We need a straight compression union for 3/8 in tube, to join two lengths end to end in the gas, water, oil and ethanol lines our customers put into pilot plants. Their fitters cut the tube square and deburr it, and that has to be all the preparation: no welding, flaring or threading on site. The tube is annealed stainless to ASTM A269, 9.525 mm OD (up to 9.655 mm), with walls from 0.9 to 1.65 mm and a hardness of 90 HRB at most. Fitters carry inch open spanners up to 3/4 in, about 225 mm long, and shouldn't have to pull harder than 250 N.

Lines run at up to 85 bar, anywhere from -180 to +180 °C. At four times that pressure the tube must still not let go. Joints get opened for cleaning and put back together on the same tube ends. Parts are washed in detergent or ethanol and sometimes autoclaved at 121 °C, so don't count on oil or grease surviving. The union has to fit a 52 mm gap between clips before it's tightened, and the passage through it should be at least 6 mm across so it doesn't choke the line.

Plan on 20,000 a year. I'd like it to cost us about 6 dollars to make, packed. How it's made and who makes it is up to you.

**Design reasoning**

**What the joint has to carry**

I start with the pull on the tube. I set the rating at 96.5 bar (1400 psi) to stay clear of the 85 bar asked for. Sealed on its outside, a 9.525 mm tube has 71.3 mm² under pressure, so the rated pull is 9.65 MPa × 71.3 = 688 N, and four times that is 2.75 kN. This is small beside the force needed to deform metal onto the tube, so tightening is the load case that sizes most of the union.

The temperature range rules out an elastomer seal: an O-ring soft enough for -180 °C that also lives at +180 °C is not something I can buy. The seal is metal on metal, squeezed onto the tube by a nut.

**One ring or two**

A single ring per end is cheaper. But it must be much harder than the tube to bite, and also bed smoothly into the body to seal. A ring at 900 MPa yield pressed into a body at 515 MPa marks the body first, and the body has to seal again after every cleaning. The nut would also rub directly on the sealing ring.

I use two rings. The front ferrule, as soft as the body, seals on the body's mouth and on the tube. The back ferrule, much harder, bites the tube and takes the rubbing of the nut. That costs two more small turned rings per union.

**A mouth that lets go**

The front ferrule must come out of its cone when the joint is opened. A cone frees itself while friction is below the tangent of its half angle. At 24° included that limit is tan 12° = 0.21, which washed, dry stainless easily exceeds. At 40° it is tan 20° = 0.36, so I take 40°.

The mouth is 11.6 mm across at the rim and 2.6 mm deep. The front ferrule's cone is slimmer, 32° included, so its 10.5 mm nose touches first, with 1.1 mm of mouth still ahead of it. I expect it to move 0.4 to 0.8 mm before it wedges.

**Making the back ferrule bite**

The nut advances one pitch, 1.27 mm, per turn. I set the make-up at 1-1/4 turns, or 1.59 mm, with another 30° allowed on remaking. The front ferrule uses up to 0.8 mm of that; the back ferrule has to absorb the rest by yielding.

Its barrel is thin: 0.35 mm of wall at the tip and 0.5 mm at the flange. The root section is 16 mm², which yields at 16 × 900 = 14.4 kN, below the 18 to 24 kN of thrust I estimate for make-up. A recess in the front ferrule, at 40° to the axis, bears only on the outer corner of the tip. The barrel bows outward and its inner edge turns into the tube.

The hardness comes from spring-temper 304 bar, 900 MPa and 35 HRC. Case hardening would give a harder edge, but it adds a special treatment to 40,000 small rings a year, against the 6 dollar aim. 17-4PH hardens easily but loses its toughness at -180 °C.

**Thread, nut and length**

I choose a 9/16-20 UN thread, 14.29 mm across, which leaves room for the ferrules inside. A thread engaged over its full diameter would be comfortable, but with 6.7 mm of full thread engaged when tight, reaching 14.3 mm adds 7.6 mm at each end and makes the union 61 mm long. The gap is 52 mm. So I check the short thread: half the cylinder at the 13.46 mm pitch diameter, over 6.7 mm, is 142 mm², and 24 kN gives 170 MPa in shear. That is acceptable in bar drawn to 515 MPa, which yields in shear at about 0.577 × 515 = 297 MPa, so the length stays at 46.0 mm.

The nut's thinnest loaded section is its 17.0 mm collar around the 13.1 mm chamber: 92 mm², or 260 MPa at 24 kN. A 5/8 in hexagon would leave only 0.8 mm of wall over the thread and about 415 MPa there. I take 11/16 in. On the body, a 9/16 in hexagon would be no wider across flats than the thread, so it gets 5/8 in. Both fit the fitters' spanners.

The body's thread runs to within 0.4 mm of its end, so the nut's thread surrounds the mouth where the front ferrule wedges it open. At 0.12 friction, 24 kN takes about 24 × (0.20 + 0.93 + 0.69) = 44 N·m: pitch, thread and shoulder in turn.

Stainless turning on stainless galls, and washing and steam strip oil. The nut's thread and drive shoulder therefore carry 5 µm of silver. The nut lies outside the seal, so the silver stays out of the fluid.

**Guiding the tube**

Socket and ferrule bores are 9.7 mm, which passes the largest tube with 0.045 mm to spare. The tube stops on a shoulder 17 mm below the nut's face. The through bore is 7.1 mm, which leaves the shoulder wide enough to catch even a 0.9 mm wall.

**Cutting it from bar**

All four kinds of piece are 304. It stays tough in the cold, takes the listed fluids, and expands nearly as the tube does. Forged blanks would save chips, but both ends of the body would still need turning, threading and boring. A finished body weighs about 22 g, cut from 50 g of bar, so I accept the waste and buy cold-drawn hexagon bar, whose flats need no machining.

Each end's mouth, socket and thread are cut in one chucking so that they share an axis. For the second end, the finished thread is held in a split threaded bush. The 2.0 mm neck beside the hexagon gives the threading tool 1.6 pitches to run out. In the nut, the collar is turned first; hole, shoulder and thread follow in one chucking, with the thread running out into the chamber.

The front ferrule's bore, cone and recess are also cut together. The back ferrule is reversed to clean off the parting burr, and is not tumbled, which would round its biting edge. All pieces are passivated. There are no bought parts, only bar and the silver plating.

**Assembly**

The body stands upright in a nest. A front ferrule drops into the mouth, thin end first, and a back ferrule goes on it, tip first. A nut is screwed on lightly over a guide pin. The body is turned over and the other end filled the same way. A plug gauge then checks the way to each tube stop. Make-up sets the ferrules for good, so only samples can be pressure tested.

**Check against the brief**

- Length before tightening, 52 mm: met, 46.0 mm.
- Passage, 6 mm: met in the body, 7.1 mm. Tube with a 1.65 mm wall is only 6.2 mm inside, and how far the ferrules squeeze it is to be tested. The body is still a slight step down from the 7.7 mm inside of the thinnest tube.
- Spanners up to 3/4 in: met, 11/16 and 5/8 in.
- Tube preparation: met; cut and deburr only.
- 85 bar: the seal is to be tested. At four times my rating, the body wall around the nose (10.5 mm inside, 12.73 mm at the thread root) sees about 5.26 × 38.6 = 203 MPa, against 515. That leaves out the front ferrule wedging the mouth open; its hoop stress in body and nut has to be worked out and added before release.
- Tube held at four times the pressure: to be tested. I estimate that it slips at 6 kN or more, against 2.5 kN at four times 85 bar on the largest tube.
- Pull of 250 N: to be tested. The worst estimate, 45 N·m on thick, dry tube, is 200 N at the very end of a 225 mm spanner, and about 243 N with the hand centred 40 mm in. At 0.13 friction instead of 0.12 the latter becomes about 261 N; if samples pull that hard, the back ferrule needs a thinner barrel to lower the thrust.
- -180 to +180 °C: the materials suit it; the joint is to be tested.
- Washing and autoclaving: the materials suit both, with the nuts slack in the autoclave. Bleach and hydrochloric acid pit 304 and must be kept away.
- Reopening and remaking: to be tested. Above 0.36 friction, which dry stainless can exceed too, the ferrule sticks, and the tube has to be rocked loose. If rocking doesn't free it, the mouth needs a wider angle.
- 6 dollars at 20,000 a year: not costed; bar, turning, plating, assembly and packing are still to be priced before release. Drawn flats, two identical ends, drawn rather than case-hardened rings and silver only inside the nut all serve it.

Three weak spots need sectioned samples. The bowed barrel may crack, since it strains far past yield; that strain has to be worked out against the bar's elongation. On the largest tube with the thickest wall, the front ferrule may swell to 13.09 mm in a 13.1 mm chamber, so the nut could drag when it comes off: the ferrule's 12.5 mm collar has to be slimmer. And 24 kN on the back ferrule's 43 mm² drive face is about 550 MPa, slightly over the nut's minimum yield, so the shoulder may bed in. That face must grow past 24,000 / 515 = 47 mm², or the nut be cut from stronger bar.

design.py (build123d, millimetres) builds the pieces and their assembly, and ends with product, the parts list, where each made piece names the folder of its shop programs. Its other words: bodies: what moves as one, the first standing still; joints: a tree, each at 0 in the pose drawn; followers: pushed along until they touch; order: each copy with the way it comes from, and how far; show: about six seconds of the product at work; pushed: stays until it is moved on; yearly: how many are made in a year; spec: the ratings, loads, sizes and flows of such a product.

FILE: design.py
"""Straight twin-ferrule compression union for 3/8 in tube, 304 stainless steel, finger tight."""
from math import radians, tan

from build123d import *


INCH = 25.4
LENGTH = 46.0  # D
INSERTION = 17.0  # nut's face to the tube stop
THREAD_D, PITCH = 9 / 16 * INCH, INCH / 20  # 9/16-20 UN, ASME B1.1
THREAD_PLAY = 0.08  # on each pitch diameter, for the middle of classes 2A and 2B
MAKE_UP, REMAKE = 450, 30  # degrees from finger tight to swaged, and further on remaking
CHAMFER_ANGLE = 30  # ends of hexagons and threads
EDGE = 0.2

# Body
BODY_AF = 5 / 8 * INCH  # 5/8 in spanner
HEX_L = 6.6  # B
HEX_FACE_D = 15.6
BODY_TURN = -13
NECK_D, NECK_L, NECK_R = 12.6, 2.0, 0.8
BODY_L, PILOT_L = 29.0, 0.4  # the pilot is short, so the nut's thread hoops the mouth
BORE_D = 7.1
SOCKET_D = 9.7  # takes 3/8 in OD tube to ASTM A269
MOUTH_D, MOUTH_ANGLE = 11.6, 40

# Nut
NUT_AF = 11 / 16 * INCH  # 11/16 in spanner
NUT_L = 15.0  # C
HOLE_D = 9.9  # A
COLLAR_D, COLLAR_L = 17.0, 3.1
COUNTERSINK_D = 15.3
NUT_THREAD_L = 9.0
CHAMBER_D = 13.1  # the thread's core, class 2B; clears the swaged front ferrule
DRIVE_ANGLE = 15  # shoulder that pushes the back ferrule
SILVER_UM = 5  # on thread and shoulder only, against galling

# Ferrules
FERRULE_BORE = SOCKET_D  # passes the largest 3/8 in tube of ASTM A269 (+0.13)
NOSE_D = 10.5  # the front ferrule's tip; 1.1 of the mouth lies ahead of it
FRONT_D, FRONT_L = 12.5, 4.8  # collar that hoops the recess
SEAL_ANGLE = 32  # included; slimmer than the mouth, so the nose bears first, under the thread
FRONT_TRAVEL = 0.8  # until it is wedged on the thinnest tube; the back ferrule takes the rest of the stroke
CAM_D, CAM_ANGLE = 11.3, 50  # recess that closes the back ferrule's tip; to the end face
BACK_D, BACK_L = 12.7, 3.4  # the nut's chamber centres it
TIP_D = 10.4  # the recess bears on this corner only, right over the biting edge
BARREL_D, BARREL_L, BARREL_R = 10.7, 2.3, 0.2  # bows out on make-up and so turns the edge into the tube
LEAD_D, LEAD_L = 10.3, 0.8  # leads the tube in when the back ferrule lies off centre


def rise(d0, d1, angle):
    """Length of a cone from diameter d0 to d1 whose side lies at angle to the end face."""
    return (d1 - d0) / 2 * tan(radians(angle))


BODY_OVER_D, NUT_OVER_D = 1.2 * BODY_AF, 1.2 * NUT_AF  # just outside the hexagons' corners
MOUTH_SLOPE, SEAL_SLOPE = 90 - MOUTH_ANGLE / 2, 90 - SEAL_ANGLE / 2
STROKE = (MAKE_UP + REMAKE) / 360 * PITCH

# Stations along the axis, from the middle of the body
HALF = LENGTH / 2
BODY_END = BODY_L / 2
TUBE_STOP = HALF - INSERTION
THREAD_FROM, THREAD_TO = HEX_L / 2 + NECK_L, BODY_END - PILOT_L
FRONT_AT = BODY_END - rise(NOSE_D, MOUTH_D, MOUTH_SLOPE)
BACK_AT = FRONT_AT + FRONT_L - rise(TIP_D, CAM_D, CAM_ANGLE)
NUT_AT = HALF - NUT_L
SHOULDER = BACK_AT + BACK_L + rise(HOLE_D, LEAD_D, DRIVE_ANGLE) - NUT_AT  # depth of the nut's shoulder at the tube hole

# Lengths of the cones
BODY_BEVEL = rise(HEX_FACE_D, BODY_OVER_D, CHAMFER_ANGLE)
NUT_BEVEL = rise(COLLAR_D, NUT_OVER_D, CHAMFER_ANGLE)
THREAD_BEVEL = rise(NECK_D, THREAD_D, CHAMFER_ANGLE)
MOUTH_L = rise(SOCKET_D, MOUTH_D, MOUTH_SLOPE)
SHOULDER_L = rise(HOLE_D, CHAMBER_D, DRIVE_ANGLE)
SEAL_L = rise(NOSE_D, FRONT_D, SEAL_SLOPE)
RECESS_L = rise(FERRULE_BORE, CAM_D, CAM_ANGLE)
DRIVE_L = rise(LEAD_D, BACK_D, DRIVE_ANGLE)


def half_section(*corners):
    """Sketches the outline to revolve, from (diameter, station) pairs."""
    Polygon(*[(d / 2, z) for d, z in corners], align=None)


def make_body():
    with BuildPart() as body:
        with BuildSketch(Plane.XZ) as section:
            half_section(
                (BORE_D, 0), (BODY_OVER_D, 0), (BODY_OVER_D, HEX_L / 2 - BODY_BEVEL), (HEX_FACE_D, HEX_L / 2),
                (NECK_D, HEX_L / 2), (NECK_D, THREAD_FROM),  # neck
                (THREAD_D, THREAD_FROM + THREAD_BEVEL), (THREAD_D, THREAD_TO - THREAD_BEVEL),  # thread
                (NECK_D, THREAD_TO), (NECK_D, BODY_END),  # pilot
                (MOUTH_D, BODY_END), (SOCKET_D, BODY_END - MOUTH_L),  # mouth
                (SOCKET_D, TUBE_STOP), (BORE_D, TUBE_STOP))  # tube stop
            fillet([section.vertices().sort_by_distance((NECK_D / 2, z))[0] for z in (HEX_L / 2, THREAD_FROM)], NECK_R)
            mirror(about=Plane.XZ)
        revolve(axis=Axis.Z)
        with BuildSketch():  # spanner flats
            RegularPolygon(BODY_AF / 2, 6, major_radius=False)
        extrude(amount=BODY_END, both=True, mode=Mode.INTERSECT)
    return body.part


def make_nut():
    hex_l = NUT_L - COLLAR_L
    with BuildPart() as nut:
        with BuildSketch():
            RegularPolygon(NUT_AF / 2, 6, major_radius=False)
        extrude(amount=NUT_L)
        with BuildSketch(Plane.XZ):  # the hexagon's chamfers and the collar
            half_section((0, 0), (COLLAR_D, 0), (NUT_OVER_D, NUT_BEVEL), (NUT_OVER_D, hex_l - NUT_BEVEL),
                         (COLLAR_D, hex_l), (COLLAR_D, NUT_L), (0, NUT_L))
        revolve(axis=Axis.Z, mode=Mode.INTERSECT)
        with BuildSketch(Plane.XZ):
            half_section(
                (0, 0), (COUNTERSINK_D, 0), (THREAD_D, rise(THREAD_D, COUNTERSINK_D, 45)),
                (THREAD_D, NUT_THREAD_L), (CHAMBER_D, NUT_THREAD_L),  # thread and chamber
                (CHAMBER_D, SHOULDER - SHOULDER_L), (HOLE_D, SHOULDER),  # drive shoulder
                (HOLE_D, NUT_L), (0, NUT_L))  # tube hole
        revolve(axis=Axis.Z, mode=Mode.SUBTRACT)
        chamfer(nut.faces().sort_by(Axis.Z)[-1].edges(), EDGE)
    return nut.part


def make_front_ferrule():
    with BuildPart() as ferrule:
        with BuildSketch(Plane.XZ):
            half_section(
                (FERRULE_BORE, 0), (NOSE_D, 0), (FRONT_D, SEAL_L),  # sealing cone
                (FRONT_D, FRONT_L), (CAM_D, FRONT_L), (FERRULE_BORE, FRONT_L - RECESS_L))  # recess
        revolve(axis=Axis.Z)
    return ferrule.part


def make_back_ferrule():
    with BuildPart() as ferrule:
        with BuildSketch(Plane.XZ) as section:
            half_section(
                (FERRULE_BORE, 0), (TIP_D, 0), (BARREL_D, BARREL_L),  # biting edge and barrel
                (BACK_D, BARREL_L), (BACK_D, BACK_L - DRIVE_L),  # flange
                (LEAD_D, BACK_L), (FERRULE_BORE, BACK_L - LEAD_L))  # lead-in
            fillet(section.vertices().sort_by_distance((BARREL_D / 2, BARREL_L))[0], BARREL_R)
        revolve(axis=Axis.Z)
    return ferrule.part


if __name__ == "__main__":
    body, nut, front, back = make_body(), make_nut(), make_front_ferrule(), make_back_ferrule()
    ends = [Location((0, 0, HALF), (flip, 0, 0)) for flip in (0, 180)]
    assembly = Compound(children=[
        Location((0, 0, HALF), (0, 0, BODY_TURN)) * body,  # Body-1
        *[end * Pos(Z=FRONT_AT) * front for end in ends],  # Front ferrule
        *[end * Pos(Z=BACK_AT) * back for end in ends],  # Back ferrule
        *[end * Pos(Z=NUT_AT) * nut for end in ends],  # Nut
    ])

DRAWN = "cold drawn, yield 515 MPa min"  # body, nuts and front ferrules
HARD_DRAWN = "spring temper, yield 900 MPa min, 35 HRC"  # back ferrules; the tube is 90 HRB at most
STEEL = {"material": "stainless steel 304", "finish": "stainless steel"}
THREAD = {"d": THREAD_D, "pitch": PITCH}
ENDS = [(1, 1), (2, -1)]  # number of the end, and the way that it faces along z
RATED_BAR = 96.5
NUT_OFF = -round((THREAD_TO - NUT_AT) / PITCH * 360)  # the nut leaves its thread
SLACK = -180  # frees the ferrules for the tube


def joints(n, way):
    """One end's nut and ferrules; all count toward the middle of the body."""
    nut, back, front = f"nut {n}", f"back ferrule {n}", f"front ferrule {n}"
    line = {"on": "body", "at": [0, 0, HALF], "axis": [0, 0, -way], "comes_out": True, "lifted": way < 0}
    return [{"name": nut, "moves": nut, "type": "screw", "pitch": PITCH, "range": [NUT_OFF, MAKE_UP + REMAKE], **line},
            {"name": back, "moves": back, "type": "slide", "range": [-FRONT_L, STROKE], **line},
            {"name": front, "moves": front, "type": "slide", "range": [-FRONT_L, FRONT_TRAVEL],
             "after": {nut: NUT_OFF, back: -FRONT_L}, **line}]  # it comes out last


def acts():
    """Making, opening and remaking one end, the other being alike; torques in N mm, forces in N."""
    # Spanner torques are for 19 kN on a 0.9 mm annealed tube wall; finger forces are estimates
    turn = {"joint": "nut 1", "grip": "Nut-1", "hold": "Body-1", "source": "worked",
            "at": [0, -NUT_AF / 2, LENGTH - (NUT_L + COLLAR_L) / 2]}
    tube = {"mate": "steel tube 9.525 mm OD", "at": [0, 0, LENGTH], "hold": "Body-1", "source": "worked"}
    stack = [["Nut-1", "Body-1"], ["Nut-1", "Back ferrule-1"], ["Back ferrule-1", "Front ferrule-1"],
             ["Front ferrule-1", "Body-1"], "silver film on the thread"]
    return [
        {"act": "slacken nut", "from": 0, "to": SLACK, "by": stack, "curve": [[0, 150], [-10, 20], [SLACK, 20]], **turn},
        {"act": "insert tube to the stop", "by": ["tube rubbing in ferrules and socket"],
         "curve": [[0, 0], [3, 1], [INSERTION - 1, 2], [INSERTION, 5]], **tube},
        {"act": "fitting nut", "from": SLACK, "to": 0, "by": stack, "curve": [[SLACK, 20], [-10, 20], [0, 300]], **turn},
        {"act": "swage with spanner", "from": 0, "to": MAKE_UP, "by": stack + ["tube wall yielding"],
         "curve": [[0, 300], [90, 5000], [180, 21000], [270, 28000], [360, 31000], [MAKE_UP, 36000]], **turn},
        {"act": "undo with spanner", "from": MAKE_UP, "to": NUT_OFF, "by": stack + ["tube wall springing back"],
         "curve": [[MAKE_UP, 28000], [MAKE_UP - 30, 300], [MAKE_UP - 60, 20], [NUT_OFF, 20]], **turn},
        {"act": "pull tube out with its ferrules", "by": ["front ferrule sticking in the mouth"],
         "curve": [[0, 20], [0.5, 2], [BODY_END - TUBE_STOP, 1]], **tube},
        {"act": "remake with spanner", "from": NUT_OFF, "to": MAKE_UP + REMAKE, "by": stack + ["tube wall springing back"],
         "curve": [[NUT_OFF, 20], [MAKE_UP - 60, 20], [MAKE_UP - 30, 300], [MAKE_UP, 35000],
                   [MAKE_UP + REMAKE, 37000]], **turn}]


product = {
    "name": "Twin-ferrule compression tube union, 3/8 in",
    "yearly": 20000,
    "pieces": {
        "Body": {"folder": "body", **STEEL, "threads": [
            {"male": True, **THREAD, "from": [0, 0, way * THREAD_TO], "to": [0, 0, way * THREAD_FROM]} for _, way in ENDS]},
        "Nut": {"folder": "nut", **STEEL, "inside": "silver", "threads": [
            {"male": False, **THREAD, "from": [0, 0, 0], "to": [0, 0, NUT_THREAD_L]}]},
        "Front ferrule": {"folder": "front_ferrule", **STEEL},
        "Back ferrule": {"folder": "back_ferrule", **STEEL}},
    "bodies": {"body": ["Body-1"], **{f"{piece.lower()} {n}": [f"{piece}-{n}"]
                                      for n, _ in ENDS for piece in ("Front ferrule", "Back ferrule", "Nut")}},
    "joints": [joint for end in ENDS for joint in joints(*end)],
    "followers": [{"joint": f"back ferrule {n}", "between": [f"Back ferrule-{n}", f"Nut-{n}"], "pushed": True} for n, _ in ENDS],
    # The nuts are screwed on, and the body is turned over for its second end
    "order": [{"put": ["Body-1"]}] + [{"put": [f"{piece}-{n}"], "from": [0, 0, way], "travel": NUT_L}
                                      for n, way in ENDS for piece in ("Front ferrule", "Back ferrule", "Nut")],
    "show": [{"move": {"nut 1": -1080}, "seconds": 1.5}, {"move": {"nut 1": 0}, "seconds": 1.5},
             *[{"move": {f"nut {n}": MAKE_UP, f"front ferrule {n}": FRONT_TRAVEL}, "seconds": 1.5} for n, _ in ENDS]],
    "spec": {
        "size": [None, None, LENGTH], "grams": 54, "bar": RATED_BAR, "range_c": [-200, 200],
        "wetted": ["Body-1", "Front ferrule-1", "Front ferrule-2"], "meets": ["water", "oil", "ethanol", "autoclave"],
        "loads": [{"in": "Body-1", "bar": RATED_BAR}, {"joint": "nut 1", "newton_metres": 45}],  # on thick tube
        "flows": [{"of": "water", "bar": RATED_BAR, "in": [0, 0, HALF - FRONT_AT], "out": [0, 0, HALF + FRONT_AT], "bore": 7}],
        "acts": acts()},
}
